We rent soldering equipment to contract electronics assemblers, who run it hard and move it often. We need a gantry soldering robot without a table, which hirers bolt behind their own conveyor or fixture.

1. Volume is 200 sets a year, at no more than EUR 7,500 a set.
2. Travel is 200 mm along the line, 200 mm across it and 100 mm vertically, at 600, 600 and 200 mm/s. The side from which solder wire reaches the joint must turn through 300 degrees, at 600 degrees/s.
3. It carries 2 kg at the head. The tip repeats within 0.1 mm and rests on a pad with no more than 3 N.
4. The only footing is a row of four M8 bolts from below, 284 x 24 mm apart. The tip must reach 300 mm ahead of the front bolts and come within 20 mm of the mounting plane.
5. The robot with its holders is at most 600 mm wide and 600 mm high. The whole set weighs at most 35 kg.
6. It holds our stock units: a heating station (74 x 138 x 127.5 mm, 1.9 kg, 200 W, 500 °C) and a pendant (76 mm wide at the grip, 35 mm thick, 0.44 kg).
7. It feeds 0.8 mm wire from 250 g reels at 40 mm/s or more, and cleans its own tip with air at 4 bar from 6 mm tube. Fumes leave by a 50 mm hose.
8. Supply is 230 V, 600 W.
9. Fingers are kept from moving drives to ISO 13857. The emergency stop cuts motor power, and the head must not drop.
10. Hirers change tips without tools.
11. The maker is a machining and sheet-metal shop. Tooling may cost EUR 10,000 in all. Its deburring drum takes nothing longer than 300 mm, or longer than 150 times its wall.

# The design

**What the single footing asks for**

All bolts lie in one narrow row and the work lies in front of it, so the machine is a cantilever. The first case is the head fully out. I allow 6 kg for head, feeder and reel, 2 kg of payload and 3 kg for the arm; these masses are estimates. About the bridge's centre they give 6 x 9.81 x 0.27 + 2 x 9.81 x 0.37 + 3 x 9.81 x 0.13 = 27 N m.

The second case is a crash: Z drives the tip into a fixture with its peak force of 280 N and 39 N of weight, or 319 N.

**Choosing the layout and the drives**

| Choice | Taken | Rejected | Why it loses |
|---|---|---|---|
| Frame | Bridge on two columns, arm reaching forward | Portal across the line | Needs a second footing beyond the work |
| Arm | Linear arm | Jointed arm | 8 kg at 0.32 m and 4 m/s² needs 10 N m at the shoulder, so a geared servo, against the price |
| X and Y drive | Toothed belt, 60 mm a turn | Screw of 10 mm lead | 600 mm/s means 3,600 rpm, where a stepper has little torque; the belt needs 600 rpm |
| Z drive | Ball screw, 10 mm lead | The same belt pulley | 0.52 N m at 9.55 mm radius gives 54 N at standstill, but 55 N is needed in motion |

The tie is 360 x 60 x 16 mm, with the four M8 threads. Two hollow columns, 76 x 60 x 207 mm, carry a bridge beam 103 mm deep. Aluminium keeps the set within its mass limit.

**Carrying the arm**

Two size 15 rails lie 61 mm apart on the bridge. The 27 N m becomes 27 / 0.061 = 443 N, or 221 N on each of two blocks. A crash with the head out gives 319 x 0.37 - 27 = 91 N m, or 746 N a block. Such blocks carry some thousands of newtons. Dowels through carriage, saddle and riser keep Y square to X after a rebuild.

The carriage meets the saddle on two necks, 6.5 mm thick and 86.5 mm apart. There the 27 N m becomes 27 / 0.0865 = 312 N, or 156 N on each of two M4 screws. Over the 193 mm² where neck and saddle touch, that is 1.6 N/mm². The crash makes it 526 N a screw and 5.5 N/mm².

On the arm, two size 12 rails stand 27.5 mm apart. The crash acts 100 mm to their left: 319 x 0.1 / 0.0275 = 1,160 N, again over two blocks. It also acts 90 mm ahead of the slider's middle, which adds 319 x 0.09 / 0.037 = 776 N across the rails, shared by two blocks.

**Force at each axis**

| Axis | Needed | Available |
|---|---|---|
| X | 12.5 kg, with 1.5 kg of carriage, x 4 m/s² + 10 N drag = 60 N | 60 N running; 1.26 / 0.00955 = 132 N holding |
| Y | 8 kg x 4 m/s² + 10 N = 42 N | The same |
| Z | 4 kg x (9.81 + 4) = 55 N | 120 N running, 280 N peak |
| R | 0.3 kg at 70 mm, up to speed in 0.1 s: 0.15 N m | 0.4 N m running; 0.40 x 24/16 = 0.6 N m holding |
| Feed | A few newtons of drag | 0.12 / 0.006 = 20 N |

At 4 m/s², X reaches full speed in 45 mm, so the stroke is long enough to use it. X and Y have closed-loop steppers. Their 1,000-line encoders resolve 60 / 4,000 = 0.015 mm.

I allow 290 N of belt pull on the X and Y pulleys, which is a lot for a bare motor shaft. Their motor mounts are therefore yokes with a second bearing at the shaft's end. With the motor's face taken as the other support, 290 x 12.5 / 31.5 = 115 N remains for the X motor.

**Touching the pad softly**

The spindle unit floats 3 mm upward on a small rail. A spring set by a thumb screw lifts part of its weight, which should leave about 2 N at the tip. After 2 mm of lift a sensor halts Z. An M5 set screw ends the travel and takes the crash load.

**Bringing wire from any side**

The wire needle hangs on a slotted arc that turns with the iron. The heater lead ends at a slip ring in the hollow spindle, so it does not wind up. Four 10 x 15 x 4 mm bearings, preloaded in two pairs, fit a barrel only 18 mm across.

The iron's nut and the needle's thumb nuts are tightened by hand. A collar on the feed tube brings the needle back to its depth after a change of tips; its angle on the arc is set again.

**Guarding the arm**

The head hangs on two fingers that enter the arm through slots 8 mm wide, 22 mm from the belt. ISO 13857 asks for 20 mm at that width, but 80 mm above it, so the slots must be drawn narrower by their tolerance. The bridge's strip leaves slots of 8 mm too, 31 mm from the belt. Necks of 13 mm would need gaps of 14.5 mm, for which the standard asks 120 mm; hence the thin ones. The strip ends short of the X pulley, though; see the check.

The feed rollers could be reached from the left, so a plate closes that side of the feeder. It has a hole for the wire's tube and a slot for the tab that opens the rollers. With the tab released, at most 5.5 mm stays open beside it, over 15 mm from the rollers, where 10 mm is asked. Lower down, the head is less good; see the check.

**Making 200 a year**

The tooling limit rules out casting dies and moulds. Three extrusion dies should remain affordable, and nearly all other made pieces are cut from stock.

| Pieces | Material | Process | What it asks of the shape |
|---|---|---|---|
| Columns, both beams | 6063-T6 | Extruded, sawn, machined | Constant section; 1.5 mm of stock on the rail seats |
| Tie, carriages, head plates, brackets | 6061-T6 | Milled | Few set-ups, radii at inside corners |
| Tensioner | C45 | Milled | Open from two sides |
| Covers, tray, control box | DC01, 1.2 to 2 mm | Laser, brake, powder coat | Square bends |
| Spindle, iron parts | 303 | Turned | Bores reached from the ends |
| Feed roller | 420 | Turned, hardened | Knurl where the wire runs |
| Panel holder, clamp pad | Acetal | Milled | Plain blocks |

Six sheet pieces exceed the drum: box chassis, box cover, head cover, arm cover, cable tray and bridge strip. Their flat blanks are brushed instead, which is extra handwork. The tie, both beams and the head's side plate are also longer than 300 mm, and are deburred by hand.

Motors, rails, ball screw, belts, bearings, slip ring, heater, sensors, supplies and drivers are bought.

**Cables, air and stopping**

Eight 4 mm cables run through the X carrier and six go on through the Y carrier. The tighter carrier bends to 30 mm; its inner layer of cables runs at about 28 mm, or 7 cable diameters. Two flat cables roll with Z. Plug-in blocks at the X carriage and in the head let a worn section be changed alone.

A relay with guided contacts cuts the mains side of the motor supply. A power-off brake on the Z motor holds the slide, since the ball screw would run back. That takes 39 x 0.01 / (2π) = 0.06 N m; the brake's torque is still to be specified.

**Building and servicing it**

1. Bolt tie, columns and bridge; fit rails, drive, carriage, strip and X carrier.
2. Add saddle, riser and arm, then the Y drive and the arm cover.
3. Build the spindle unit and the Z slide aside, then close the head round them and hang it on its dowels.
4. Fit the Y carrier, hose, reel, iron and needle.
5. Add station, pendant, cleaner and control box; test the stop circuit before any axis runs.

In service, six screws free the head cover. The arm cover slides off forward after four.

**Check against the brief**

| Target | Verdict |
|---|---|
| Price | Not costed, so quotes are needed before release; served by belts, steppers, stock material and no moulds |
| Tooling | Not costed; three extrusion dies, to be quoted too |
| Travel 200 x 200 x 100 mm | Met as travel. Missed as free field with the cleaner fitted: in line with its cup, only about the front 80 mm is free at full depth; behind the front 60 mm, the fume hose also bars the far left at any depth. Does the buyer accept this field, or prefer the cleaner beside it, on a robot about 100 mm wider and so over the 600 mm limit? |
| Speeds | Motor ratings suffice with X at 3 m/s²: 12.5 x 3 + 10 = 47.5 N of its 60 N, and full speed after 60 mm; to be tested loaded |
| Wire side, 300 degrees | Missed in the top 30 mm of Z: 269 degrees there, as the arc would meet the head. Met below. Is that enough for the buyer's joints? |
| 2 kg payload | To be tested: X needs all of its 60 N at 4 m/s², so it must be set to 3 m/s². The load must sit on the tool block, as the float cannot balance it |
| 0.1 mm, 3 N | To be tested: at 0.3 N/mm the float spring turns 2 N into 2.6 N where Z halts, before friction. Z then has 1 mm to stop in, so at 4 m/s² it must touch down below 89 mm/s |
| Four M8 bolts as the only footing | Met: a bracket on the tie, 44 mm wide and 8 mm thick, carries the cleaner, as a foot of its own would need more screws in the bench. A crash of 319 N on the cup, 122 mm ahead of the tie, bends the bracket by about 1.5 mm, at 83 N/mm². With the head out it pulls 91 / 0.024 = 3,800 N on the two front bolts, shared unevenly when X is off centre; a single M8 of class 8.8 holds over 20 kN |
| Reach, height of tip | Met: 338 mm ahead of the front bolts, 9 mm above the mounting plane |
| Width, height | Met: about 525 mm with cables, 524 mm; about 554 mm high once the feeder is raised for the brake |
| 35 kg | Met by estimate: 30.5 kg |
| Stock units, hose, air | Met as holders and connections: shelf and holder on the columns, 50 mm spigot, 6 mm fitting. Missed for fumes: the hose's mouth hangs 196 mm from the iron's axis, where under 1% of its air speed is left; an intake at the iron is to be drawn. Cleaning at 4 bar is to be tested |
| Wire feed | Met by rating: 500 degrees/s on a 12 mm roller is 52 mm/s |
| 230 V, 600 W | Met on paper: with supplies of 85% efficiency, (212 + 53) / 0.85 + 200 = 512 W. A motor supply of 349 W would make it 602 W even before losses. All axes at rated force and speed take 36 + 36 + 24 + 4 = 100 W, which leaves 112 W for losses in motors and drivers. To be tested with all axes moving; it may cost acceleration |
| ISO 13857 | Met at the feed rollers; at the arm and along the bridge only once the slots are narrowed. Missed at the bridge's left end: the hood's gate for the X carrier leaves 14 mm above the beam, less than 90 mm from the X pulley, where the standard asks 120 mm. The strip must run on to the left, over the pulley. Missed at the head: the R belt's groove is open below, and so is the way up to the ball screw. The R belt needs a cover, whose shape round the turning vane is to be worked out: the arc turns only 0.4 mm below the vane, so no plate fits between them. The ball screw's cover must ride on the Z slide, with an apron behind the head's front notch, as a fixed one would meet the R motor or the flat cables. Until then the line's guard must cover the head and the bridge's left end |
| Stop, no drop | Missed if the Z belt breaks: the brake acts through it, so the slide would fall. The brake must sit on the ball screw itself. The head has no room for its 28 mm, so it goes on top, with the feeder about 30 mm higher; the feeder's stand round it and the new run of wire and cables are to be worked out. The stop itself is to be tested |
| Tip change | Met: hand nuts only, once the iron has cooled |
| Deburring | Met, with six blanks brushed and four long pieces deburred by hand |

The hose also hangs lower than the cleaner's lid. The controller must therefore let Y run out only with X at its parking place or to the right of it. This lock is still to be programmed, and the lost field stays open until the buyer has chosen the cleaner's place.

The model that follows does not yet have the brake on the ball screw, the strip over the X pulley, the narrower slots, the fume intake, or the covers for R belt and ball screw. It must not be released without them.

design.py (build123d, millimetres) builds the pieces and their assembly, and ends with product, the parts list, where each made piece names the folder of its shop programs. Part 1 of 5:

FILE: design.py
"""Tableless gantry soldering robot: bridge (X), arm (Y), head (Z), iron spindle (R) and wire feed
with its control box, heating station, teach pendant, tip cleaner and fume hose."""

import functools
import math
from collections import defaultdict, namedtuple
from contextlib import contextmanager

from build123d import *


X, Y, Z = Vector(1, 0, 0), Vector(0, 1, 0), Vector(0, 0, 1)
CUT = Mode.SUBTRACT

# ================================================================ standards

CAP, BUTTON, FLAT, GRUB, HEX = "ISO4762", "ISO7380", "ISO10642", "ISO4026", "ISO4017"
SCREW_NAMES = {CAP: "Cap screw", BUTTON: "Button screw", FLAT: "Flat screw", GRUB: "Set screw", HEX: "Hex bolt"}
PITCH = {2: 0.4, 2.5: 0.45, 3: 0.5, 4: 0.7, 5: 0.8, 6: 1, 8: 1.25}
CLEARANCE = {2: 2.4, 2.5: 2.9, 3: 3.4, 4: 4.5, 5: 5.5, 6: 6.6, 8: 9}
COUNTERBORE = {2.5: 5.2, 3: 6.1, 4: 7.6, 5: 9.5, 6: 11}
CAP_HEAD = {2: 3.8, 2.5: 4.5, 3: 5.5, 4: 7, 5: 8.5, 6: 10}
BUTTON_HEAD = {2.5: (4.7, 1.4), 3: (5.7, 1.65), 4: (7.6, 2.2)}
CLINCH = {2.5: (4.2, 6.3, 1.5), 3: (4.2, 6.3, 1.5), 4: (5.4, 7.9, 2)}  # hole, body, height

# way: where the shanks point; grip: from the heads' seats to the tapped face
Screws = namedtuple("Screws", "kind d length way grip seats")
Pins = namedtuple("Pins", "d length way starts")
Guide = namedtuple("Guide", "rail_w rail_h pitch sink height width length gap across along thread")
Motor = namedtuple("Motor", "size length holes pilot shaft_d shaft")
Pulley = namedtuple("Pulley", "teeth d width flange_d flange hub_d hub bore belt_w belt_t screw")
Carrier = namedtuple("Carrier", "width height pitch radius links tail way end")

MGN15 = Guide(15, 10, 40, 4.5, 16, 32, 42, 4, 25, 20, 4)
MGN12 = Guide(12, 8, 25, 4.5, 13, 27, 35, 3, 20, 15, 3.5)
MGN9 = Guide(9, 6.5, 20, 3.5, 10, 20, 40, 2, 15, 16, 3)  # the long block, H
X_MOTOR = Motor(57, 56, 47.14, 38.1, 8, 34)  # NEMA 23
Y_MOTOR = Motor(57, 56, 47.14, 38.1, 8, 40)  # NEMA 23
Z_MOTOR = Motor(42, 48, 31, 22, 5, 22)  # NEMA 17
R_MOTOR = Motor(42, 40, 31, 22, 5, 17)  # NEMA 17
FEED_MOTOR = Motor(35, 34, 26, 22, 5, 24)  # NEMA 14
ENCODER, BRAKE = (30, 8), (36, 28)  # on a motor's rear: diameter, length
HTD_20 = Pulley(20, 18.4, 16, 24, 1, 18, 16, 8, 15, 1.3, 4)
GT2_20 = Pulley(20, 12.2, 7, 16, 0.7, 16, 10.5, 5, 6, 0.6, 3)
GT2_16 = Pulley(16, 9.7, 7, 13, 0.7, 13, 10.5, 5, 6, 0.6, 3)
GT2_24 = Pulley(24, 14.8, 7.8, 0, 0, 11.6, 9.5, 10, 6, 0.6, 0)
B623, B686, B688, B695, B708, B6700 = (3, 10, 4), (6, 13, 5), (8, 16, 5), (5, 13, 4), (8, 22, 7), (10, 15, 4)
SHAFT_FLAT, LEAD_IN = 0.5, 0.5
TIGHT, PIN_TIGHT, SLIP, PILOT_PLAY = 0.01, 0.02, 0.02, 0.1  # bearing rings, dowels, sliding fits, motor pilots
ROCKER_HOLE = (19.2, 12.9)
PANEL_THREAD, PLUG_L = 16, 32
SENSOR_HOLES, SENSOR_FOOT, SENSOR_SLOT, SENSOR_FORK = 19, 2.5, 6, (6.2, 13.4, 10.8)
PROXIMITY = (4, 10)  # inductive sensor: diameter, length
BUMPER, BUFFER = (8, 2.5, 3, 4), (10, 10, 4, 6)  # diameter, height, stud, its length
THIN, SHEET, THICK = 1.2, 1.5, 2


def about(middle, size):
    return (middle - size / 2, middle + size / 2)


def mid(span):
    return (span[0] + span[1]) / 2


def inset(span, by):
    return (span[0] + by, span[1] - by)


def grid(xs, ys, zs):
    xs, ys, zs = (v if isinstance(v, (tuple, list)) else (v,) for v in (xs, ys, zs))
    return [Vector(x, y, z) for x in xs for y in ys for z in zs]


def frame(origin, along, up):
    return Plane(origin=origin, x_dir=along, z_dir=up)


def on(planes, points):
    return [plane.from_local_coords(point) for plane in planes for point in points]


def shifted(screws, by):
    return screws._replace(seats=[seat + by for seat in screws.seats])


def rail_holes(guide, length):
    count = int((length - 10) // guide.pitch) + 1
    return [(k - (count - 1) / 2) * guide.pitch for k in range(count)]


def rail_screws(guide, rails, length, screw):
    grip = guide.rail_h - guide.sink
    return Screws(CAP, 3, screw, -rails[0].z_dir, grip, on(rails, grid(rail_holes(guide, length), 0, grip)))


def block_screws(guide, blocks, screw):
    grip = screw - guide.thread + 0.5
    return Screws(CAP, 3, screw, -blocks[0].z_dir, grip, on(blocks, grid(about(0, guide.along), about(0, guide.across), guide.height + grip)))


def flange_screws(motor, face):
    """From behind, through the flange of a 57 mm motor."""
    return Screws(CAP, 4, 10, face.z_dir, 5, on([face], grid(about(0, motor.holes), about(0, motor.holes), -5)))


def face_screws(motor, face, length):
    """From the front, into the face of a 35 or 42 mm motor."""
    return Screws(CAP, 3, length, -face.z_dir, length - 4, on([face], grid(about(0, motor.holes), about(0, motor.holes), length - 4)))


def stop_screw(seat):
    return Screws(CAP, 5, 12, -seat.z_dir, 4.5, [seat.offset(4.5).origin])


def stop_dowels(seat):
    return Pins(4, 16, -seat.z_dir, on([seat], grid(-STOP_T / 4, about(0, SENSOR_HOLES), STOP_STEP)))


def sensor_seat(stop):
    return frame(stop.from_local_coords((STOP_T / 4, 0, STOP_STEP)), stop.x_dir, stop.z_dir)


def outboard_seat(motor, face):
    """Where the bearing stands that carries the shaft's end, beyond the pulley."""
    return face.offset(motor.shaft - B688[2])


def sensor_screws(seat):
    return Screws(CAP, 3, 6, -seat.z_dir, SENSOR_FOOT, on([seat], grid(0, about(0, SENSOR_HOLES), SENSOR_FOOT)))


# ================================================================ sizes: frame and bridge

FRAME_W = 360
COLUMN_W, COLUMN_Y, COLUMN_Z = 76, (0, 60), (16, 223)
COLUMN_X = (COLUMN_W / 2, FRAME_W - COLUMN_W / 2)
COLUMN_WALL, COLUMN_BOSS = 5, (17, 19)
GROOVE, GROOVE_SPACING = (2, 1.5), 28
CLIP_HOLE = Screws(CAP, 3, 6, X, 0, grid(FRAME_W - COLUMN_W, mid(COLUMN_Y) - GROOVE_SPACING / 2, 115))
PORT_X, PORT_Y = [x for c in COLUMN_X for x in about(c, 54)], about(mid(COLUMN_Y), 34)
PORT_THREAD = 15
BENCH_HOLES = grid(COLUMN_X, about(mid(COLUMN_Y), 24), 0)  # M8
TIE_BOLTS = Screws(CAP, 6, 20, Z, 9, grid(PORT_X, PORT_Y, COLUMN_Z[0] - 9))

BEAM_X, BEAM_Y, BEAM_Z = (SHEET, FRAME_W), (SHEET, 104.5), (COLUMN_Z[1], 267)
BEAM_MID, BEAM_WALL, SEAT_Z = mid(BEAM_Y), 4.5, 243
TROUGH_Y, TROUGH_Z = about(BEAM_MID, 32), 230.5
MOTOR_BAY = (64, 62)
SEAT_STOCK = 1.5  # milled off the rail seats; what is left beside them is the rails' datum shoulder
MOUNT_PAD, MOUNT_EDGE = (80, 7), (49.5, 34)  # end and front of the milled seat and guide edge of the motor mount
BEAM_BOLTS = Screws(CAP, 6, 20, -Z, 9, grid(PORT_X, PORT_Y[0], BEAM_Z[0] + 9))
TROUGH_BOLTS = Screws(FLAT, 6, 20, -Z, TROUGH_Z - BEAM_Z[0], grid(PORT_X, PORT_Y[1], TROUGH_Z))

X_RANGE = (-110, 90)
X_RAIL_L, X_RAIL_Y = 295, about(BEAM_MID, 61)
X_RAILS = [frame((MOTOR_BAY[0] + X_RAIL_L / 2, y, SEAT_Z), X, Z) for y in X_RAIL_Y]
X_RAIL_SCREWS = rail_screws(MGN15, X_RAILS, X_RAIL_L, 12)
X_REACH = 19  # from the motor's face to the belt's middle
X_FACE = frame((33, BEAM_MID + X_REACH, SEAT_Z), Z, -Y)
X_MOTOR_SCREWS = flange_screws(X_MOTOR, X_FACE)
X_OUTBOARD, CHEEK_T, YOKE_ROUND = outboard_seat(X_MOTOR, X_FACE), 9, 6.5
MOTOR_PLATE, MOUNT_FOOT, TENSION = 6, 16, 3
X_MOUNT_SCREWS = Screws(CAP, 5, 25, -Z, MOUNT_FOOT, grid((12, 36), 25, SEAT_Z + MOUNT_FOOT))
X_IDLER = frame((339, BEAM_MID, SEAT_Z), Z, -Y)
IDLER_W, SHIM, AXLE_L = 18, 1, 28
FORK_Z = (233, 251)

END_X, SKIRT_Y, SKIRT_Z = (FRAME_W, FRAME_W + 6), (61, 138.5), 204
END_SCREWS = Screws(FLAT, 5, 16, -X, 6, grid(END_X[1], about(BEAM_MID, 45), 232))
FORK_SCREWS = Screws(FLAT, 4, 12, -X, 6, grid(END_X[1], about(BEAM_MID, 11), SEAT_Z))
BASE_SOCKETS = [frame((END_X[1], 121, z), Y, X) for z in (217, 240)]  # head motors, gantry motors
TRAY_SOCKETS = [frame((x, SKIRT_Y[1], 250), X, Y) for x in (282, 307, 332)]  # heater, signals, encoders
EARTH_LUG = (8, 0.8, 14)  # eye, thickness, reach
FRAME_EARTH = Screws(BUTTON, 4, 8, -Y, 2 * EARTH_LUG[1], grid(320, BEAM_Y[1] + 2 * EARTH_LUG[1], 230))

STOP_STEP, STOP_H, STOP_T, STOP_Y, FLAG_H, BUFFER_H = 10, 22.8, 14, (-14, 40.5), 18.5, 17
FLAG_OUT = 22  # a flag trips its sensor 8.5 before the buffer
X_STOP = frame((55, X_RAIL_Y[0], SEAT_Z), X, Z)
STOP_BUFFER = frame((STOP_T / 2, BEAM_MID - X_RAIL_Y[0], BUFFER_H), Y, X)
END_BUFFER = frame((END_X[0], BEAM_MID, SEAT_Z + BUFFER_H), Y, -X)
STRIP_W = 78  # leaves slots 8 wide and 31 from the belt, ISO 13857
STRIP_SCREWS = Screws(BUTTON, 3, 6, -Z, THIN, grid((X_STOP.origin.X, mid(END_X)), about(BEAM_MID, 12), BEAM_Z[1]))

HOOD_X, HOOD_Y, HOOD_TOP = (0, 97), (0, 140), 292
HOOD_WALL_X = (88, 96)
CARRIER_GATE = (103, 281)  # the carrier's loop runs in under the hood
HOOD_FRONT_SCREW = Screws(BUTTON, 3, 8, Y, SHEET, grid(mid(HOOD_WALL_X), HOOD_Y[0], 276))
HOOD_REAR_SCREW = Screws(BUTTON, 3, 8, -Y, SHEET, grid(mid(HOOD_WALL_X), HOOD_Y[1], 284))
HOOD_BEAM_SCREW = Screws(BUTTON, 3, 6, Y, SHEET, grid(mid(HOOD_WALL_X), HOOD_Y[0], 247))
HOOD_TRAY_SCREWS = Screws(BUTTON, 3, 5, -Y, SHEET, grid((12, 56), HOOD_Y[1], (216, 256)))
SPACER_D, SPACER_L = 8, BEAM_Z[0] - SKIRT_Z - SHEET
TRAY_SCREWS = Screws(BUTTON, 4, 25, Z, SPACER_L + SHEET, grid((76, 200, 340), 97, SKIRT_Z))
X_CARRIER_H = 17.5
X_CARRIER = Carrier(30, X_CARRIER_H, 16, 30, 15, Vector(247, 120, SKIRT_Z + SHEET + X_CARRIER_H / 2), -X, -5)

# ================================================================ sizes: X carriage and arm

CARRIAGE_MID = 221
CARRIAGE_STRIKE = about(CARRIAGE_MID, 74)  # the faces that meet the buffers, 2 beyond each end of the range
CARRIAGE_X, CARRIAGE_Y = (CARRIAGE_STRIKE[0], 263.5), about(BEAM_MID, 93)
CARRIAGE_Z, NECK_W, NECK_TOP = (SEAT_Z + MGN15.height, 265), 6.5, 267.5
NECK_Y = inset(CARRIAGE_Y, NECK_W / 2)
X_BLOCK_X = about(CARRIAGE_MID, 43)
X_BLOCKS = [frame((x, y, SEAT_Z), X, Z) for x in X_BLOCK_X for y in X_RAIL_Y]
X_BLOCK_SCREWS = block_screws(MGN15, X_BLOCKS, 6)
X_FLAG = Pins(2.5, 30, X, grid(CARRIAGE_X[0] - FLAG_OUT, X_RAIL_Y[0], SEAT_Z + FLAG_H))
BELT_BACK = HTD_20.d / 2 + HTD_20.belt_t
CLAMP, CLAMP_HOLES = (38, 28, 5), grid(about(0, 18), about(0, 21), 0)
BELT_PITCH, CLAMP_TEETH, TOOTH_GAP = 3, 12, (2.1, 1.2)  # HTD 3M; six teeth hold each end of the belt
X_CLAMP = frame((CARRIAGE_X[0] + CLAMP[0] / 2, BEAM_MID, SEAT_Z + BELT_BACK), X, -Z)  # beside the saddle, where a key reaches it
X_CLAMP_SCREWS = Screws(CAP, 3, 12, -Z, 7.5, on([X_CLAMP.offset(-7.5)], CLAMP_HOLES))

ARM_X, ARM_Y, ARM_MID = (174, 243), (-306, 156), 330
ARM_Z = about(ARM_MID, 60)
ARM_SLOT, TONGUE_W = (189, 197), 6.5  # between the lips of cover and beam: 8 wide and 22 from the belt, ISO 13857
ARM_SEAT, ARM_LIP, ARM_STEP, COVER_LIP = 222, (ARM_SLOT[1], 1.5), 218, ARM_SLOT[0]
ARM_CAVITY = ((227, 238), about(ARM_MID, 16))
CAP_T, CAP_TONGUE = 12, 14

SADDLE_X, SADDLE_Y, SADDLE_Z, SADDLE_PAD = (214, 305), about(BEAM_MID, 98), (273, 283), 272
RISER_X, RISER_Y = (SADDLE_X[0], 253), SADDLE_Y
RISER_WING = (137, 8)  # holds the X carrier's end: its end and thickness
CABLE_RISE_X = 266
SADDLE_SCREWS = Screws(CAP, 4, 16, -Z, 8.5, grid((CARRIAGE_MID, X_BLOCK_X[1]), NECK_Y, NECK_TOP + 8.5))
SADDLE_DOWELS = Pins(4, 24, -Z, grid(259.5, NECK_Y, SADDLE_Z[1]))  # with the riser's, they keep Y square to X
RISER_SCREWS = Screws(CAP, 5, 20, -Z, 11, grid(about(227, 13), about(BEAM_MID, 56), SADDLE_Z[1] + 11))
RISER_DOWELS = Pins(4, 24, -Z, grid(232, NECK_Y, ARM_Z[0] - 0.5))
ARM_BOLTS = Screws(CAP, 6, 16, -X, 3.8, grid(ARM_X[1] + 3.8, (12, 72), about(ARM_MID, 38)))
ARM_DOWELS = Pins(4, 16, -X, grid(RISER_X[1], 50, about(ARM_MID, 38)))

Y_RANGE = (-190, 10)
Y_RAIL_L, Y_RAIL_Z = 284, about(ARM_MID, 27.5)
Y_RAILS = [frame((ARM_SEAT, -130, z), Y, -X) for z in Y_RAIL_Z]
Y_RAIL_SCREWS = rail_screws(MGN12, Y_RAILS, Y_RAIL_L, 10)
Y_BELT_X, Y_REACH = 188, 25
Y_FACE = frame((Y_BELT_X, 112, ARM_MID + Y_REACH), X, -Z)
Y_MOTOR_SCREWS = flange_screws(Y_MOTOR, Y_FACE)
Y_OUTBOARD, YOKE_W, YOKE_GAP = outboard_seat(Y_MOTOR, Y_FACE), 22, 20
Y_MOUNT_SCREWS = Screws(CAP, 5, 16, -Z, MOTOR_PLATE, grid(mid(ARM_CAVITY[0]), about(Y_FACE.origin.Y, 34), Y_FACE.origin.Z))
Y_IDLER = frame((Y_BELT_X, -281, ARM_MID), X, Z)
TENSIONER_T, TENSION_WASHER = 6, (19, 7)
TENSIONER = [(190, -290), (202, -290), (241, -246), (241, -198, 3), (221, -198, 3), (199, -222, 8), (199, -273, 3), (190, -273)]
IDLER_BOSS = (181.5, 302)  # its left face and underside, above the cover's lip
TENSION_GRIP = TENSIONER_T + TENSION_WASHER[1]
TENSION_BOLT = Screws(HEX, 8, 25, Z, TENSION_GRIP, grid(mid(ARM_CAVITY[0]), -213, ARM_Z[0] - TENSION_GRIP))
TENSION_PINS, GUIDE_PLAY = Pins(4, 12, Z, grid(226, (-255, -224), ARM_Z[0] - TENSIONER_T)), 0.05
Y_STOP = frame((ARM_SEAT, 25, ARM_MID - 13), -Y, -X)  # its buffer stands 2 beyond the range, the front cap's 4
CAP_SCREWS = Screws(CAP, 4, 20, X, 12, grid(ARM_SEAT - 12, inset(ARM_Y, CAP_T + CAP_TONGUE / 2), about(ARM_MID, 25)))
CAP_BUFFER = frame((205.5, ARM_Y[0] + CAP_T + CAP_TONGUE, ARM_MID), X, Y)
ARM_COVER_SCREWS = Screws(BUTTON, 2.5, 6, X, THIN, grid(ARM_X[0], inset(ARM_Y, 7), about(ARM_MID, 24)))

JUNCTION = ((RISER_X[1], 274), (-18, 137), (287, 388))
JUNCTION_WINDOW = ((30, 112), (ARM_Z[1] + 1, 381))
JUNCTION_SCREWS = Screws(BUTTON, 4, 25, -X, SPACER_L + 2 * THIN, grid(RISER_X[1] + SPACER_L + 2 * THIN, (26, 94), (300, 345)))
JUNCTION_BLOCK = ((RISER_X[1] + THIN, 271), (74, 134), (308, 338))
JUNCTION_BLOCK_SCREWS = Screws(CAP, 3, 16, -X, 11, grid(RISER_X[1] + 11, (82, 96), mid(JUNCTION_BLOCK[2])))
Y_CARRIER = Carrier(48, 22, 20, 38, 21, Vector(223, -122, ARM_Z[1] + 11), -Y, -106)
CARRIER_WALL, CARRIER_HOLE = 1.5, 4
X_TAIL_SCREWS = Screws(BUTTON, 3, 8, Z, SHEET, grid(X_CARRIER.tail.X - CARRIER_HOLE, about(X_CARRIER.tail.Y, X_CARRIER.width - 6), SKIRT_Z))
X_HEAD_SCREWS = Screws(CAP, 3, 16, -Z, RISER_WING[1], grid(X_CARRIER.tail.X - X_CARRIER.end - CARRIER_HOLE, about(X_CARRIER.tail.Y, X_CARRIER.width - 6), SADDLE_Z[1] + RISER_WING[1]))
Y_TAIL_SCREWS = Screws(BUTTON, 3, 8, -Z, 2, grid(237, (Y_CARRIER.tail.Y + 5, Y_CARRIER.tail.Y + 14), ARM_Z[1] + 2))

# ================================================================ sizes: Y carriage and fume hose

SLIDER_X, SLIDER_Y, SLIDER_Z, SLIDER_WEB = (185, ARM_SEAT - MGN12.height), (-76, -4), about(ARM_MID, 55), 201
Y_BLOCKS = [frame((ARM_SEAT, y, z), Y, -X) for y in about(mid(SLIDER_Y), 37)[::-1] for z in Y_RAIL_Z]
Y_BLOCK_SCREWS = block_screws(MGN12, Y_BLOCKS, 8)
Y_FLAG = Pins(2.5, 30, -Y, grid(ARM_SEAT - FLAG_H, SLIDER_Y[1] + FLAG_OUT, Y_STOP.origin.Z))
Y_CLAMP = frame((Y_BELT_X + BELT_BACK, mid(SLIDER_Y), ARM_MID), Y, -X)
Y_CLAMP_SCREWS = Screws(CAP, 3, 10, X, CLAMP[2], on([Y_CLAMP.offset(CLAMP[2])], CLAMP_HOLES))
PLATE_X, PLATE_Y, PLATE_Z = (159.5, 171.5), (-76, -17), (270, 386)
FINGER_END, FINGER_Z = 198, (362.5, 372)
FINGER_SCREWS = Screws(CAP, 4, 16, -Z, 9, grid(mid(ARM_SLOT), (-58.5, -40, -22), SLIDER_Z[1] + 9))
LOWER_FINGER_SCREWS = Screws(CAP, 4, 16, Z, 9, [Vector(s.X, s.Y, SLIDER_Z[0] - 9) for s in FINGER_SCREWS.seats])
PLATE_SCREWS = Screws(CAP, 4, 16, X, 7.5, grid(PLATE_X[1] - 7.5, (-68, -49, -31), (2 * ARM_MID - mid(FINGER_Z), mid(FINGER_Z))))
HEAD_BOLT_Z = (282.5, 379)
HEAD_BOLTS = Screws(CAP, 5, 12, -X, 6.5, grid(PLATE_X[0] + 6.5, (-60, -32), HEAD_BOLT_Z))
HEAD_DOWELS = Pins(4, 16, -X, grid(PLATE_X[1] - 1, -48, HEAD_BOLT_Z))

SHELF_TOP = Y_CARRIER.tail.Z + 2 * Y_CARRIER.radius - Y_CARRIER.height / 2
CARRIER_SHELF_X, CARRIER_SHELF_Y = (PLATE_X[0], 249), (-48, 35)
CARRIER_SHELF_SCREWS = Screws(BUTTON, 4, 8, -X, THICK, grid(PLATE_X[0] + THICK, (-40, 10), 460))
Y_HEAD_SCREWS = Screws(BUTTON, 3, 8, Z, THICK, grid(about(Y_CARRIER.tail.X, Y_CARRIER.width - 6), Y_CARRIER.tail.Y - Y_CARRIER.end - CARRIER_HOLE, SHELF_TOP - THICK))
CABLE_WINDOW = ((-6, 14), (442, 455))

HOSE_AT = Vector(288, -54, 256)  # the collar's flange on the hose plate
HOSE_PLATE = ((PLATE_X[0], 323), about(HOSE_AT.Y, 70), (HOSE_AT.Z - 4, HOSE_AT.Z))
HANGER_END, HANGER_Y, CLEAT = 184.5, (-73, -30), ((173, 198), (-74, -69), (280, 287.5))
HANGER_HOLES_Y = (-68, -41)
HANGER_BOLTS = Screws(FLAT, 4, 25, Z, PLATE_Z[0] - HOSE_PLATE[2][0], grid(mid(PLATE_X), HANGER_HOLES_Y, HOSE_PLATE[2][0]))
HANGER_SCREWS = Screws(FLAT, 4, 12, Z, 4, grid(179, HANGER_HOLES_Y, HOSE_PLATE[2][0]))
CLEAT_SCREW = Screws(CAP, 3, 10, Y, 5, grid(181, CLEAT[1][0], mid(CLEAT[2])))
COLLAR_D, COLLAR_L, COLLAR_FLANGE, SPIGOT = 57, 31, (72, 4), (50, 64)  # the spigot takes a 50 mm extraction hose
CUFF_D, CUFF_L = 46, 20
COLLAR_SCREWS = Screws(FLAT, 2.5, 8, Z, 4, grid(about(0, 46), about(0, 46), -4))
CUFF_WAY = Y.rotate(Axis.Z, -30)
CUFF_SCREW = Screws(GRUB, 5, 5, CUFF_WAY, 0, [CUFF_WAY * -(CUFF_D / 2 + 5) - Z * 20])
HOSE_D, HOSE_ROOT, HOSE_PITCH, HOSE_RIBS, HOSE_STRAIGHT, HOSE_BEND = 52, 40, 20.3, 9, 45, 640

# ================================================================ sizes: head (x from its middle, y from its front)

HEAD_X, HEAD_Z = about(0, 75), (177, 481)
HEAD_AT = Vector(PLATE_X[0] - HEAD_X[1], -80, 0)
HEAD_DEEP, HEAD_LOW_DEEP, HEAD_STEP = 146, 63, 321
NOTCH_W, NOTCH_TOP, COVER_RETURN = 44, 235.5, 10
INNER_X, HEAD_PLATE = (HEAD_X[0] + THIN, HEAD_X[1] - 6), 8
BACK_Y, BACK_TOP = (HEAD_LOW_DEEP - HEAD_PLATE, HEAD_LOW_DEEP), 446
REAR_Y, TOP_Z, FLOOR_Z = (HEAD_DEEP - HEAD_PLATE, HEAD_DEEP), (HEAD_Z[1] - HEAD_PLATE, HEAD_Z[1]), (HEAD_STEP, HEAD_STEP + HEAD_PLATE)
BACK_SCREWS = Screws(FLAT, 3, 12, -X, 6, grid(HEAD_X[1], mid(BACK_Y), (190, 245, 300, 355, 410)))
TOP_SCREWS = Screws(FLAT, 3, 12, -X, 6, grid(HEAD_X[1], (18, 75, 130), mid(TOP_Z)))
REAR_SCREWS = Screws(FLAT, 3, 12, -X, 6, grid(HEAD_X[1], mid(REAR_Y), (335, 400, 460)))
FLOOR_SCREWS = Screws(FLAT, 3, 12, -X, 6, grid(HEAD_X[1], (80, 120), mid(FLOOR_Z)))
CORNER_SCREW = Screws(FLAT, 3, 16, -Z, HEAD_PLATE, grid(-20, mid(REAR_Y), HEAD_Z[1]))
COVER_SCREWS = Screws(BUTTON, 2.5, 5, X, THIN, grid(HEAD_X[0], 52, (204.5, 283, 339, 361.5)))
COVER_REAR_SCREWS = Screws(BUTTON, 2.5, 5, X, THIN, grid(HEAD_X[0], mid(REAR_Y), (363.5, 461.5)))
CABLE_NOTCH = (-22, 429)
TERMINAL, TERMINAL_TOP, TERMINAL_HOLES = (50, 24, 14), 384, 36
TERMINAL_SEAT = frame((-8, BACK_Y[1], TERMINAL_TOP - TERMINAL[1] / 2), X, Y)
TERMINAL_SCREWS = Screws(CAP, 3, 20, -Y, TERMINAL[2], on([TERMINAL_SEAT], grid(about(0, TERMINAL_HOLES), 0, TERMINAL[2])))

Z_RANGE = (-100, 0)
Z_RAIL_L, Z_RAIL_X = 250, -15.5
Z_RAILS = [frame((Z_RAIL_X, BACK_Y[0], 302.5), Z, -Y)]
Z_RAIL_SCREWS = rail_screws(MGN15, Z_RAILS, Z_RAIL_L, 12)
Z_BLOCKS = [frame((Z_RAIL_X, BACK_Y[0], z), Z, -Y) for z in (400, 305)]
Z_BLOCK_SCREWS = block_screws(MGN15, Z_BLOCKS, 16)
SLIDE_X, SLIDE_Y, SLIDE_Z = (-35, 0.5), (19, BACK_Y[0] - MGN15.height), (178, 425)
SLIDE_BAY = (-22.5, (214, 279))  # the R motor's room
SCREW_X, SCREW_Y, SCREW_D, SCREW_LEAD = 15.5, 33, 12, 10
NUT_D, NUT_L, NUT_FLANGE = 24, 30, (28, 40, 8)
NUT_HOLES = grid(about(0, 16), about(0, 27.7), 0)
BRACKET_Z, BRACKET_FRONT, BRACKET_ARM = (398, 412), 3, about(-14.5, 26)
NUT_AT = Vector(SCREW_X, SCREW_Y, BRACKET_Z[1])
NUT_SCREWS = Screws(CAP, 4, 16, -Z, NUT_FLANGE[2], [NUT_AT + hole + Z * NUT_FLANGE[2] for hole in NUT_HOLES])
BRACKET_SCREWS = Screws(CAP, 4, 20, Y, 11, grid(about(mid(BRACKET_ARM), 8.6), SLIDE_Y[0] - 11, BRACKET_Z[1] - 5))
BRACKET_DOWELS = Pins(4, 24, Y, grid(inset(BRACKET_ARM, 4), BRACKET_FRONT, BRACKET_Z[0] + 4))  # they carry the thrust
FOOT_Z, THRUST_Z = (279, 287), (428, 444.9)
FOOT_END_PLAY = 0.5  # the foot bearing's outer ring slides in its bore, so only the thrust bearings locate the screw
THRUST_SEAT, THRUST_FRONT = 431, 18
FOOT_SCREWS = Screws(CAP, 4, 12, -Y, 3.8, grid(about(SCREW_X, 16), BACK_Y[0] + 3.8, mid(FOOT_Z)))
FOOT_DOWEL = Pins(4, 16, -Y, grid(SCREW_X, BACK_Y[1], mid(FOOT_Z)))
THRUST_SCREWS = Screws(CAP, 4, 12, -Y, 3.8, grid((-14, 5, 26), BACK_Y[0] + 3.8, 436))
THRUST_DOWELS = Pins(4, 16, -Y, grid((-4.5, SCREW_X), BACK_Y[1], THRUST_SCREWS.seats[0].Z))
ROCKER_ROOM = 36  # for the receptacles behind the rocker switch
THRUST_CAP_T = 3
THRUST_CAP_SCREWS = Screws(CAP, 3, 8, -Z, THRUST_CAP_T, grid(about(SCREW_X, 21), about(SCREW_Y, 21), THRUST_SEAT + 2 * B708[2] + THRUST_CAP_T))
Z_BUMPERS = [frame((SCREW_X, SCREW_Y + 10.5, FOOT_Z[1]), X, Z), frame((-4, mid(SLIDE_Y), THRUST_Z[0]), X, -Z)]
Z_SENSOR = frame((SCREW_X, THRUST_FRONT, 432), Z, -Y)
Z_SENSOR_SCREWS = sensor_screws(Z_SENSOR)
Z_FLAG = Pins(2.5, 30, -Z, grid(Z_SENSOR.origin.X, 11, 434))
LOOP_SOCKET, LOOP_SOCKET_HOLES = (36, 15, 10), grid(13.5, about(0, 7.6), 0)  # clamps and connects the flat cables that roll with Z
LOOP_SOCKETS = [Vector(-17.5, 10.5, 424), Vector(12, 10.5, BRACKET_Z[0])]  # under the thrust block and under the nut bracket
LOOP_SOCKET_SCREWS = Screws(CAP, 3, 12, Z, 6.5, [hole - Z * 6.5 for hole in LOOP_SOCKET_HOLES])
Z_REACH = 16.5
Z_FACE = frame((9, 116, 447), -X, Z)
Z_SCREW_PULLEY = frame((SCREW_X, SCREW_Y, Z_FACE.origin.Z + Z_REACH), -X, Z)
Z_MOTOR_SCREWS = face_screws(Z_MOTOR, Z_FACE, 10)
Z_MOUNT_SCREWS = Screws(CAP, 3, 12, -X, 6, grid(HEAD_X[1], about(Z_FACE.origin.Y, 14), Z_FACE.origin.Z + MOTOR_PLATE / 2))

LAMP_WINDOW = ((-28.5, 6.5), (450, 465))
LAMP_X = [mid(LAMP_WINDOW[0]) + 7.2 * (k - 1.5) for k in range(4)]
KEY_X, KEY_Z, KEY_CAP = 19.5, (446, 461.5), (8, 4.5)
HEAD_ROCKER = frame((-18.2, 0, 431), X, -Y)
BOARD_T = 1.6
PANEL_BOARD = frame((-2, 9.6, 456), X, -Y)
PANEL_SIZE, PANEL_HOLES = (58, 32), [(-24, 11.5), (13, 11.5), (13, -11.5)]
PANEL_SCREWS = Screws(BUTTON, 3, 8, Y, BOARD_T, on([PANEL_BOARD], [Vector(x, y, BOARD_T) for x, y in PANEL_HOLES]))
HOLDER_T = 8
HOLDER_SCREWS = Screws(FLAT, 3, 16, -Z, HEAD_PLATE, grid((-18, 20), PANEL_BOARD.origin.Y + HOLDER_T / 2, HEAD_Z[1]))

# ================================================================ sizes: tool (in the head's coordinates)

BLOCK_X, BLOCK_Y, BLOCK_Z = about(0, 36), (-13, SLIDE_Y[0]), (157, 232)
BLOCK_TAPER, BLOCK_BEVEL = (8.5, 180), (4.5, 9)
BLOCK_SCREWS = Screws(CAP, 3, 20, -Y, 14, grid(about(0, 29.8), SLIDE_Y[0] + 14, (185, 208)))
ACCESSORY_HOLES = Screws(CAP, 3, 6, Y, 0, grid(about(0, 15), BLOCK_Y[0], 182) + grid((1.5, 10.5), BLOCK_Y[0], 161))
ACCESSORY_PAD = (3, 2, 206)  # right edge, height, lower end
PAD_HOLE = Screws(CAP, 4, 8, Y, 0, grid(0, BLOCK_Y[0] - ACCESSORY_PAD[1], 211.5))
FLOAT, FLOAT_RAIL_L, FLOAT_SEAT, FLOAT_W, FLOAT_LEG = 3, 43, 216, 22.8, (8, 179.5)
FLOAT_RAILS = [frame((0, SLIDE_Y[0], 193), Z, -Y)]
FLOAT_BLOCKS = [frame((0, SLIDE_Y[0], 191.5), Z, -Y)]
FLOAT_RAIL_SCREWS = rail_screws(MGN9, FLOAT_RAILS, FLOAT_RAIL_L, 8)
FLOAT_BLOCK_SCREWS = block_screws(MGN9, FLOAT_BLOCKS, 6)
FLOAT_STOP = Screws(GRUB, 5, 10, -X, 0, grid(BLOCK_X[1], 5, 210))  # set flush with medium thread locker, it ends the travel; unscrewed, it frees the tool block
FLOAT_SENSOR, FLOAT_NOTCH = frame((FLOAT_W / 2 + 0.4, 5, 196), Y, X), (6.4, 191)  # the notch reaches it after 2 of lift, and Z halts
FLOAT_SENSOR_L = 6  # it ends inside the tool block's wall, and its lead turns to the rear, clear of the arc
THUMB_X, THUMB_Y, SPRING_CUP = -12, -19.5, (7, (199, 221))
FLOAT_SPRING = {"wire": 0.35, "outer": 3, "active_coils": 24, "free_length": 30, "fitted_length": 20}

IRON_Y, TIP_Z, TIP_FLOOR = -50, 109, 123
R_RANGE = (-240, 60)
NOSE_W, NOSE_Z, BARREL_D, BARREL_TOP = 21, (222, BLOCK_Z[1]), 18, 254
BELT_ROOM_W, BELT_ROOM_TOP, ISLAND_W = 18.4, 229.8, 8.4  # the pulley slides up into the slack belt
R_FACE = frame((0, 23, NOSE_Z[1]), X, -Z)
R_REACH = 6.3
R_SLIDE = (-1.5, 0.5)  # the motor slides forward to take the belt, and back to tension it
R_MOTOR_SCREWS = face_screws(R_MOTOR, R_FACE, 10)
NOSE_SCREWS = Screws(FLAT, 3, 12, Z, NOSE_Z[0] - FLOAT_SEAT, grid(0, (-10.6, -3.4), FLOAT_SEAT))
R_SENSOR_Y, VANE_D, VANE_T = -35, 35, 0.8  # the half disc covers the sensor from R = -90 upward: one edge, and the side is known
BEARING_STACK, BEARING_GAP = (231, BARREL_TOP - 1), 6  # two pairs of 6700 under the barrel's lip, with an inner and an outer spacer
BEARING_PRELOAD = 0.07  # the inner spacer is ground shorter than the outer one by its set's axial play and 0.005 to 0.01 more
INNER_SPACER_L = BEARING_GAP - BEARING_PRELOAD
LEAD_CLIP, LEAD_CLIP_T = Vector(15, -22, NOSE_Z[1]), 5
LEAD_CLIP_SCREW = Screws(CAP, 3, 10, -Z, LEAD_CLIP_T, grid(0, LEAD_CLIP.Y, LEAD_CLIP.Z + LEAD_CLIP_T))
SPINDLE_D, SPINDLE_Z, SPINDLE_SHOULDER, SPINDLE_BORE = 17, (170, 260), BEARING_STACK[0] - GT2_24.hub - VANE_T, 5
SPINDLE_THREAD, SPINDLE_SOCKET = (8, 0.75), 46
LEAD_BUSH = (4.2, 5.5, 4, 7, 0.8)  # bore, diameter, length, flange, its thickness
PULLEY_KNURL = (227, 226)  # carries the pulley's torque
SHANK_D, SHANK_TOP = 12, 192
IRON_SCREW = Screws(GRUB, 3, 3, -Y, 0, grid(0, SHANK_D / 2 + 3, 188.5))
SLIP_RING_Z, SLIP_RING_STUB, HEATER_PLUG = (SHANK_TOP + 0.5, SPINDLE_Z[0] + SPINDLE_SOCKET), (4.6, 5), (5, 6)
SLIP_RING_SCREW = shifted(IRON_SCREW, Z * 23)
IRON_THREAD, IRON_END, IRON_SHOULDER = (14, 1), 148.5, 157
IRON_NUT_D, IRON_NUT_Z, SLEEVE_SEAT = 20.5, (144.5, 156.5), 146
SLEEVE_D, SLEEVE_END, TIP_D, TIP_SHANK, HEATER_D = 11.5, 130, 8.5, 9.55, (4.55, 6)
TIP_BORE, IRON_PILOT = 4.6, (9.6, 3)  # the heater's ground ceramic collar centres sleeve and tip on the body
HEAT_BREAK = (IRON_END - 4, IRON_END + IRON_PILOT[1])

FEED_ANGLE, FEED_TUBE_D, FEED_TUBE_WALL, FEED_TUBE = 46, 3.5, 0.7, (37, 97)
FEED_LINE = frame((0, 0, TIP_Z), X.rotate(Axis.Y, FEED_ANGLE), Z.rotate(Axis.Y, FEED_ANGLE))  # the needle is set for work, aimed at the end of the tip
NEEDLE, NEEDLE_THREAD, NEEDLE_HOLDER_D, NEEDLE_HOLDER = (5, 28), 4, 9, (22, 46)
NEEDLE_SCREW = Screws(GRUB, 3, 3, Y, 0, grid(0, -FEED_TUBE_D / 2 - 3, 41))
TUBE_CLAMP, TUBE_CLAMP_REACH = (6.5, 6), 6
KNUCKLE_ALONG, ARC_CLAMP_ALONG = 59, 92
AIM_COLLAR, AIM_NOSE = (8, 6.5), (6, 1.5)  # the needle is drawn back for a change of tips, and returns to this stop
AIM_SCREW = Screws(GRUB, 3, 3, -Y, 0, grid(0, FEED_TUBE_D / 2 + 3, mid((AIM_NOSE[1], AIM_COLLAR[1]))))
KNUCKLE = FEED_LINE.from_local_coords((TUBE_CLAMP_REACH, 0, KNUCKLE_ALONG))
ARC_PIVOT = FEED_LINE.from_local_coords((-TUBE_CLAMP_REACH, 0, ARC_CLAMP_ALONG))
ARC_CENTRE, ARC_R, ARC_ANGLES = Vector(-14, 0, TIP_Z), (88, 114), (14.5, 51)
ARC_Y = (TUBE_CLAMP[0] / 2, TUBE_CLAMP[0] / 2 + 3)
LINK_Y, LINK_W, LINK_PIVOT = (-ARC_Y[1], -ARC_Y[0]), 7, Vector(23, 0, 173.5)
COLLAR_RING_D, SLIT = 21, 1.6
ARC_COLLAR_Z, LINK_COLLAR_Z = (193, 207.5), (SPINDLE_Z[0], 184.5)
ARC_SCREWS = Screws(BUTTON, 2.5, 6, Y, 3, [Vector(14.5, ARC_Y[0], 200), Vector(21.5, ARC_Y[0], 198)])
ARC_PINCH = Screws(CAP, 3, 10, Y, 4.8, grid(-14.5, -4, mid(ARC_COLLAR_Z)))
LINK_PINCH = Screws(CAP, 3, 10, Y, ARC_Y[0] + SLIT / 2, grid(14.5, LINK_Y[1], 179.5))
LINK_SCREW = Screws(CAP, 3, 12, Y, ARC_Y[1] + SLIT / 2, [LINK_PIVOT + Y * LINK_Y[0]])
KNUCKLE_SCREW = Screws(CAP, 3, 12, -Y, ARC_Y[0] + ARC_Y[1], [KNUCKLE + Y * ARC_Y[0]])
ARC_CLAMP_SCREW = Screws(CAP, 3, 12, Y, ARC_Y[0] + ARC_Y[1], [ARC_PIVOT + Y * LINK_Y[1]])

# ================================================================ sizes: wire feeder and reel (in the head's coordinates)

FEEDER_BASE = ((-36, 37), (19, 101), (HEAD_Z[1], 488))
FEEDER = ((-36, 27), (37, 94), (FEEDER_BASE[2][1], 513))
FEEDER_WALL, FEEDER_FRONT, FEEDER_ROOF, FEEDER_BULGE = 6, 10, 2, 10
FEED_FACE = frame((-15, 74, HEAD_Z[1]), Y, Z)
FEED_MOTOR_SCREWS = face_screws(FEED_MOTOR, FEED_FACE, 8)
ROLLER_D, ROLLER_Z, WIRE_D, WIRE_Z = 12, (491, 506), 0.8, 503
WIRE_Y = FEED_FACE.origin.Y - ROLLER_D / 2 - 0.2  # the wire lifts the pinch arm by 0.6; the arm is drawn shut
ROLLER_SCREW = Screws(GRUB, 3, 3, -X, 0, grid(FEED_MOTOR.shaft_d / 2 - SHAFT_FLAT + 3, 0, 4))
PINCH_AT = Vector(FEED_FACE.origin.X, FEED_FACE.origin.Y - (ROLLER_D + B623[1]) / 2, WIRE_Z - B623[2] / 2)
PINCH_PIVOT, PINCH_OPEN = Vector(5, PINCH_AT.Y, FEEDER[2][0]), 6
PINCH_SCREW = Screws(CAP, 3, 10, -Z, B623[2], [PINCH_AT + Z * B623[2]])
PINCH_SPRING = {"wire": 0.7, "outer": 5.5, "active_coils": 6, "free_length": 14, "fitted_length": 10}
SPRING_SEAT = 2  # the spring's ends lie this deep in the bolt's hole and in the arm
PRESSURE_HOLE = Vector(PINCH_AT.X, FEEDER[1][0], 499.5)
PRESSURE_AT = PRESSURE_HOLE + Y * (FEEDER_FRONT - SPRING_SEAT)
PRESSURE_BOLT = Screws(HEX, 8, 16, Y, 5, [PRESSURE_AT - Y * 16])
LOCK_LEVER = (13, 5, 38, 6)  # hub, thickness, length, rise in degrees
WIRE_SENSORS = grid((-29, 13), WIRE_Y, FEEDER[2][0])
WIRE_FUNNEL, NIP_GUIDE = (3, 4.5), (2.2, 0.5, 22.5)  # mouth and reach of a sensor's snout; the tube that leads on to the rollers
PINCH_TAB = (-46, (56, 60))  # a finger opens the rollers here
WIRE_SENSOR_H, WIRE_SENSOR_HOLE = 19, 6
WIRE_SENSOR_SCREWS = Screws(CAP, 3, 25, -Z, WIRE_SENSOR_H, [at + Vector(0, WIRE_SENSOR_HOLE, WIRE_SENSOR_H) for at in WIRE_SENSORS])
INLET = frame((FEEDER[0][1], WIRE_Y, WIRE_Z), Y, X)
INLET_D, INLET_BORE, INLET_L, INLET_THREAD = 8, 4.1, 30, 5
INLET_SOCKET, INLET_THROAT, INLET_CONE = 14, 2, 60  # the cone, in degrees, leads the wire into the throat
BEND_D, BEND_WALL, BEND_R, BEND_ANGLE, BEND_LEGS = 4, 0.5, 16, 100, (INLET_SOCKET + 1, 12)  # turns the wire from the reel into the inlet
WIRE_BEND = frame(INLET.offset(INLET_L - INLET_SOCKET).origin, X, Z)
HOUSING_SCREWS = Screws(CAP, 3, 25, -Z, 19, [Vector(x, y, FEEDER[2][0] + 19) for x, y in ((22.5, 42), (22.5, 90), (-27, 42))])
FEEDER_SCREWS = Screws(CAP, 3, 10, -Z, 3.7, grid((-28, 0, 26), 25, FEEDER_BASE[2][0] + 3.7))
LEAD_SLOT = (-31, (47, 53))
FEEDER_COVER_SLOT = ((50.5, 61), 501.5)  # the pinch arm's tab moves in it
FEEDER_COVER_SCREWS = Screws(BUTTON, 2.5, 5, X, THIN, grid(FEEDER[0][0] - THIN, (42, 91), 500.5))

LUG_X = (HEAD_X[0], HEAD_X[0] + 8)
LUG = [(HEAD_DEEP, 443.5), (205, 471), (205, 486, 1), (184, 486, 1), (184, 476.5, 2.5), (HEAD_DEEP, 476.5)]
LUG_SCREWS = Screws(CAP, 3, 16, Y, HEAD_PLATE, grid(-32.8, REAR_Y[0], (455, 468)))
REEL_AXIS = frame((HEAD_X[0], 195, 478), Y, X)
REEL_ROD_D, REEL_ROD_L = 8, 114
REEL_D, REEL_ALONG, REEL_COLLAR = 55, (76, 106), (16, 7)
DRAG_WASHER = (8.4, 15, 0.5)  # a curved spring washer brakes the reel lightly

# ================================================================ sizes: station, pendant and cleaner

STATION = ((-75.5, -SHEET), (-24, 114), (40.5, 168))
STATION_MID, STATION_ROUND, STATION_STEP = mid(STATION[0]), 13, 1.5
STATION_DISPLAY, STATION_KEY, STATION_KEY_PITCH, STATION_KEY_Z = (about(STATION_MID, 52), (120, 138)), 13, 17.2, 97
STATION_RECESS, STATION_ROCKER = (about(STATION_MID, 58), (49, 71)), frame((-53.5, STATION[1][0] + STATION_STEP, 59.5), X, -Y)
SHELF_LIP, SHELF_WALL = 50, 155
SHELF_BACKSTOP = 60  # takes the push on the station's keys
SHELF_SCREWS = Screws(BUTTON, 4, 6, X, SHEET, grid(-SHEET, mid(COLUMN_Y), (60, 140)))
STAY_Z = (39, 202)
STAY_SCREWS = Screws(BUTTON, 4, 8, -Y, THICK, grid(24, COLUMN_Y[1] + THICK, (60, 180)))
SHELF_STAY_SCREWS = Screws(BUTTON, 4, 6, X, SHEET, grid(-SHEET, 100, (60, 140)))
HOLD_DOWN = ((-42, 0), (5, 42), (169, 184))
HOLD_DOWN_SCREWS = Screws(BUTTON, 3, 6, X, SHEET, grid(-SHEET, about(mid(COLUMN_Y), 12), 176))
PAD_SCREWS = Screws(BUTTON, 2.5, 8, Y, SHEET, grid((-38, -22), HOLD_DOWN[1][0], 172.5))

PENDANT_X, PENDANT_Z, PENDANT_SEAM = (367, 402), (18, 226), 383.5
PENDANT_W, PENDANT_WAIST, PENDANT_ROUND = (76, 94), (122, 148), 13
BAND_Z, BAND_END, BAND_PLAY = (103, PENDANT_WAIST[0] + 0.6), 406, 0.2
PENDANT_PLATE = ((FRAME_W, PENDANT_X[0] - 0.2), (-6, 60), (98, 217))
PENDANT_SCREWS = Screws(FLAT, 4, 12, -X, 6.8, grid(PENDANT_PLATE[0][1], about(mid(COLUMN_Y), 12), (112.5, 200)))
VALVE_AT, REGULATOR_AT = grid(334, COLUMN_Y[1], (66, 150))
AIR_HOLES, AIR_EAR = 32, 3
AIR_SCREWS = Screws(BUTTON, 4, 8, -Y, AIR_EAR, [at + Vector(x, AIR_EAR, 0) for at in (VALVE_AT, REGULATOR_AT) for x in about(0, AIR_HOLES)])

CLEANER = ((88, 204), (-157, -87), (0, 57.8))
CLEANER_SLOTS, CLEANER_SLOT_PITCH, CLEANER_SLOT = 7, 8.2, (2.8, (13.5, 49))

CLEANER_LIP = 49
CLEANER_BRACKET, CLEANER_BRACKET_T = ((92, 136), (CLEANER[1][1], 58), (COLUMN_Z[0], 46)), 8  # lies on the tie, left of the air tube
CLEANER_BRACKET_SCREWS = Screws(BUTTON, 4, 8, Y, THIN, grid((102, 126), CLEANER[1][1] - THIN, (20, 40)))
TIE_BRACKET_SCREWS = Screws(CAP, 6, 16, -Z, CLEANER_BRACKET_T, grid((102, 126), (14, 46), COLUMN_Z[0] + CLEANER_BRACKET_T))
CLEANER_SCREWS = Screws(BUTTON, 2.5, 5, -Y, THIN, grid((110, 182), CLEANER[1][1] + THIN, 52))
DRAWER_H = 12
CUP_AT = Vector(125.5, mid(CLEANER[1]), CLEANER[2][1] + THIN)
CUP_D, CUP_BORE, CUP_H, CUP_FLANGE, RIM_H = 61, 50, 23, (66, 2), 6
CUP_SCREWS = Screws(BUTTON, 2.5, 6, Z, THIN, [(X * (CUP_D + CUP_BORE) / 4).rotate(Axis.Z, 120 * k) - Z * THIN for k in range(3)])
NOZZLE_WAY = X.rotate(Axis.Z, 75)  # the air tube drops to the left of the fume hose's way, and passes under it
NOZZLE = frame(NOZZLE_WAY * CUP_D / 2 + Z * 15, Z, NOZZLE_WAY)
NOZZLE_L, NOZZLE_D, NOZZLE_THREAD = 10, 9, 6
AIR_TUBE_D, AIR_FITTING, AIR_PORT = 6, (10, 17), (5, 6, 8)  # a push-in fitting for 6 mm tube in an M5 port: thread, its depth, that of the drill

# ================================================================ sizes: control box (from its lower left front corner)

BOX_AT, BOX_W, BOX_D, BOX_H = Vector(-267, -94, 10), 165, 292, 200
BOX_FLANGE, BOX_SOLE, FOOT_D = 18, 24, 27
BOX_SCREW_Y, BOX_SCREW_Z = inset((0, BOX_D), 10), (47, 165)
BOX_LEFT_SCREWS = Screws(BUTTON, 2.5, 6, X, SHEET, grid(0, BOX_SCREW_Y, BOX_SCREW_Z))
BOX_RIGHT_SCREWS = Screws(BUTTON, 2.5, 6, -X, SHEET, grid(BOX_W, BOX_SCREW_Y, BOX_SCREW_Z))
BOX_SILL_SCREW = Screws(BUTTON, 2.5, 6, X, SHEET, grid(0, 150, 9.5))
BRACE_Y, BRACE_Z = (101, 136), 188
BRACE_LEFT_SCREWS = Screws(BUTTON, 2.5, 6, X, SHEET, grid(0, BRACE_Y, BRACE_Z))
BRACE_RIGHT_SCREWS = Screws(BUTTON, 2.5, 8, -X, 2 * SHEET, grid(BOX_W, BRACE_Y, BRACE_Z))
BOX_FEET = grid(about(BOX_W / 2, 120), inset((0, BOX_D), 16), 0)
BOX_FOOT_SCREWS = Screws(BUTTON, 4, 10, Z, 4 + SHEET, [at - Z * 4 for at in BOX_FEET])
LCD, LCD_WINDOW, LCD_HOLES, LCD_BOSS = frame((69.4, 0, 157), X, -Y), (64, 14.5), (75, 31), 7
LCD_SCREWS = Screws(BUTTON, 2.5, 6, -Y, BOARD_T, on([LCD], grid(about(0, LCD_HOLES[0]), about(0, LCD_HOLES[1]), -SHEET - LCD_BOSS - BOARD_T)))
KEYPAD, KEYPAD_SIZE, KEYPAD_KEYS, KEYPAD_PITCH = frame((BOX_W / 2, 0, 101.5), X, -Y), (90, 39), (6, 3), (14.8, 11.7)
STOP_BUTTON, START_BUTTON, MAINS_ROCKER = (frame((136, 0, z), X, -Y) for z in (169, 53, 21.5))
SERIAL_SOCKET, DSUB_HOLES = frame((28, 0, 20), X, -Y), 25  # DE-9
BUZZER = frame((38, 266, BOX_H), X, Z)
FAN, FAN_SIZE, FAN_HOLES = frame((88, BOX_D - SHEET, 150), X, -Y), (60, 15), 50
FAN_SCREWS = Screws(BUTTON, 3, 8, -Y, SHEET, on([FAN], grid(about(0, FAN_HOLES), about(0, FAN_HOLES), -SHEET)))
MAINS_INLET, INLET_HOLES = frame((30, BOX_D, 140), X, Y), 40  # IEC 60320 C14
MAINS_SCREWS = Screws(BUTTON, 3, 8, -Y, 3, on([MAINS_INLET], grid(about(0, INLET_HOLES), 0, 3)))
BOX_SOCKETS = {name: frame((x, BOX_D, z), X, Y) for name, x, z in (("gantry motors", 78, 98), ("head motors", 104, 98), ("valve", 138, 62), ("encoders", 138, 92),
                                                                   ("signals", 138, 118), ("pendant", 138, 144), ("station", 138, 170))}
EARTH_STUD = (4, 8)  # welded on, in a patch that is masked from the paint
EARTHS = {"Box rear": frame((16, BOX_D - SHEET, 180), X, -Y), "Box chassis": frame((BOX_W - SHEET, 250, 100), Z, -X),
          "Box front": frame((60, SHEET, 55), Z, Y), "Box cover": frame((SHEET, 222, 150), Z, X)}
EARTH_BAR, EARTH_BAR_SIZE, EARTH_BAR_EAR = frame((40, BOX_D - SHEET, 70), X, -Y), (66, 9, 8), 3
EARTH_BAR_HOLES, EARTH_TERMINALS = grid(about(0, 56), 0, 0), grid([7 * (k - 2.5) for k in range(6)], EARTH_BAR_SIZE[1] / 2, 4.5)
RELAY, RELAY_SIZE, RELAY_HOLES = frame((BOX_W - SHEET, 48, 120), Y, -X), (25, 60, 58), grid(0, about(0, 48), 0)
RELAY_SCREWS = Screws(BUTTON, 4, 6, -X, SHEET, on([RELAY.offset(-SHEET)], RELAY_HOLES))
DRIVER, MOTOR_SUPPLY, LOGIC_SUPPLY = (34, 118, 75.5), (30, 215, 115), (30, 99, 82)
BAYS = grid((62, 100, 138), (88, 208), SHEET)  # X, Y, Z, R and feed drivers, then the logic supply
MOTOR_SUPPLY_AT, UNIT_HOLES = Vector(24, BOX_D / 2, SHEET), 80
UNIT_SCREWS = Screws(BUTTON, 3, 6, Z, SHEET, [at + Vector(0, y, -SHEET) for at in [*BAYS, MOTOR_SUPPLY_AT] for y in about(0, UNIT_HOLES)])
STANDOFF_L = 8
MOTION_BOARD, MOTION_SIZE = frame((BOX_W - STANDOFF_L, 150, 133), -Y, -X), (150, 90)
MOTION_HOLES = [(x, y) for x in (-70, 0, 70) for y in (-40, 40)]
AXES = ("X", "Y", "Z", "R", "feed")
MOTION_PLUGS = {"24 V": (-57, -37), **{axis: (x, -37) for axis, x in zip(AXES, (15, -35, 34.5, -15.5, 54))}, "robot": (-46, 37), "buzzer": (-24, 37), "fan": (-13, 37),
                "display": (14, 37), "keypad": (36, 37), "stop": (57, 37), "station": (-66, 26), "valve": (-66, 16), "pendant": (-66, 6),
                "relay": (64, 22), "start": (64, 10), "serial": (64, -2), "brake": (64, -12), "rail": (64, -22)}
MOTION_SCREWS = Screws(BUTTON, 3, 6, X, BOARD_T, on([MOTION_BOARD], [Vector(x, y, BOARD_T) for x, y in MOTION_HOLES]))


# ================================================================ features, for use inside BuildPart


def across(axis, at):
    """The sketch plane across an axis. Its coordinates are y, z across X; x, z across Y; x, y across Z."""
    return Plane.YZ.offset(at) if axis == X else Plane.XZ.offset(-at) if axis == Y else Plane.XY.offset(at)


def corners(u, v, radius=0):
    return [(u[0], v[0], radius), (u[1], v[0], radius), (u[1], v[1], radius), (u[0], v[1], radius)]


def outline(plane, points):
    """A closed sketch through the points; a third number rounds that corner."""
    with BuildSketch(plane) as sketch:
        Polygon(*[point[:2] for point in points], align=None)
        for point in points:
            if len(point) > 2 and point[2]:
                fillet(sketch.vertices().sort_by_distance((*point[:2], 0))[0], point[2])
    return sketch.sketch


def prism(axis, span, points, mode=Mode.ADD):
    extrude(outline(across(axis, span[0]), points), span[1] - span[0], dir=axis, mode=mode)


def block(x, y, z, mode=Mode.ADD):
    with Locations((mid(x), mid(y), mid(z))):
        Box(abs(x[1] - x[0]), abs(y[1] - y[0]), abs(z[1] - z[0]), mode=mode)


def rods(starts, way, d, length, mode=Mode.ADD):
    with Locations(*[Plane(origin=start, z_dir=way) for start in starts]):
        Cylinder(d / 2, length, align=(Align.CENTER, Align.CENTER, Align.MIN), mode=mode)


def holes(starts, way, d, depth):
    rods(starts, way, d, depth, CUT)


def disc(d, span, at=(0, 0), mode=Mode.ADD):
    rods([(*at, span[0])], Z, d, span[1] - span[0], mode)


def hexagon(flats, span, mode=Mode.ADD):
    with BuildSketch(Plane.XY.offset(span[0])) as sketch:
        RegularPolygon(flats / 2, 6, major_radius=False)
    extrude(sketch.sketch, span[1] - span[0], mode=mode)


def slots(starts, way, along, d, travel, depth, mode=CUT):
    with BuildSketch(*[frame(start, along, way) for start in starts]) as sketch:
        SlotCenterToCenter(travel, d)
    extrude(sketch.sketch, depth, dir=way, mode=mode)


def turned(profile, mode=Mode.ADD):
    """A revolve about z; the profile's points are (diameter, z)."""
    revolve(outline(Plane.XZ, [(d / 2, *rest) for d, *rest in profile]), Axis.Z, mode=mode)


def ring(bore, d, span, edge=0):
    low, high = span
    outside = [(d - 2 * edge, low), (d, low + edge), (d, high - edge), (d - 2 * edge, high)] if edge else [(d, low), (d, high)]
    turned([(bore, low), *outside, (bore, high)])


def folded(axis, span, line, t):
    """Sheet bent square along a line of outside corners, with an inside radius of one thickness."""
    points = [Vector(*point) for point in line]
    ways = [(b - a).normalized() for a, b in zip(points, points[1:])]
    inward = [ways[0].cross(ways[1]).cross(way) * t for way in ways]
    inner = [point + a + b for point, a, b in zip(points, [Vector(), *inward], [*inward, Vector()])]
    bent = [0, *[1] * (len(points) - 2), 0]
    prism(axis, span, [(p.X, p.Y, 2 * t * k) for p, k in zip(points, bent)] + [(p.X, p.Y, t * k) for p, k in zip(inner, bent)][::-1])
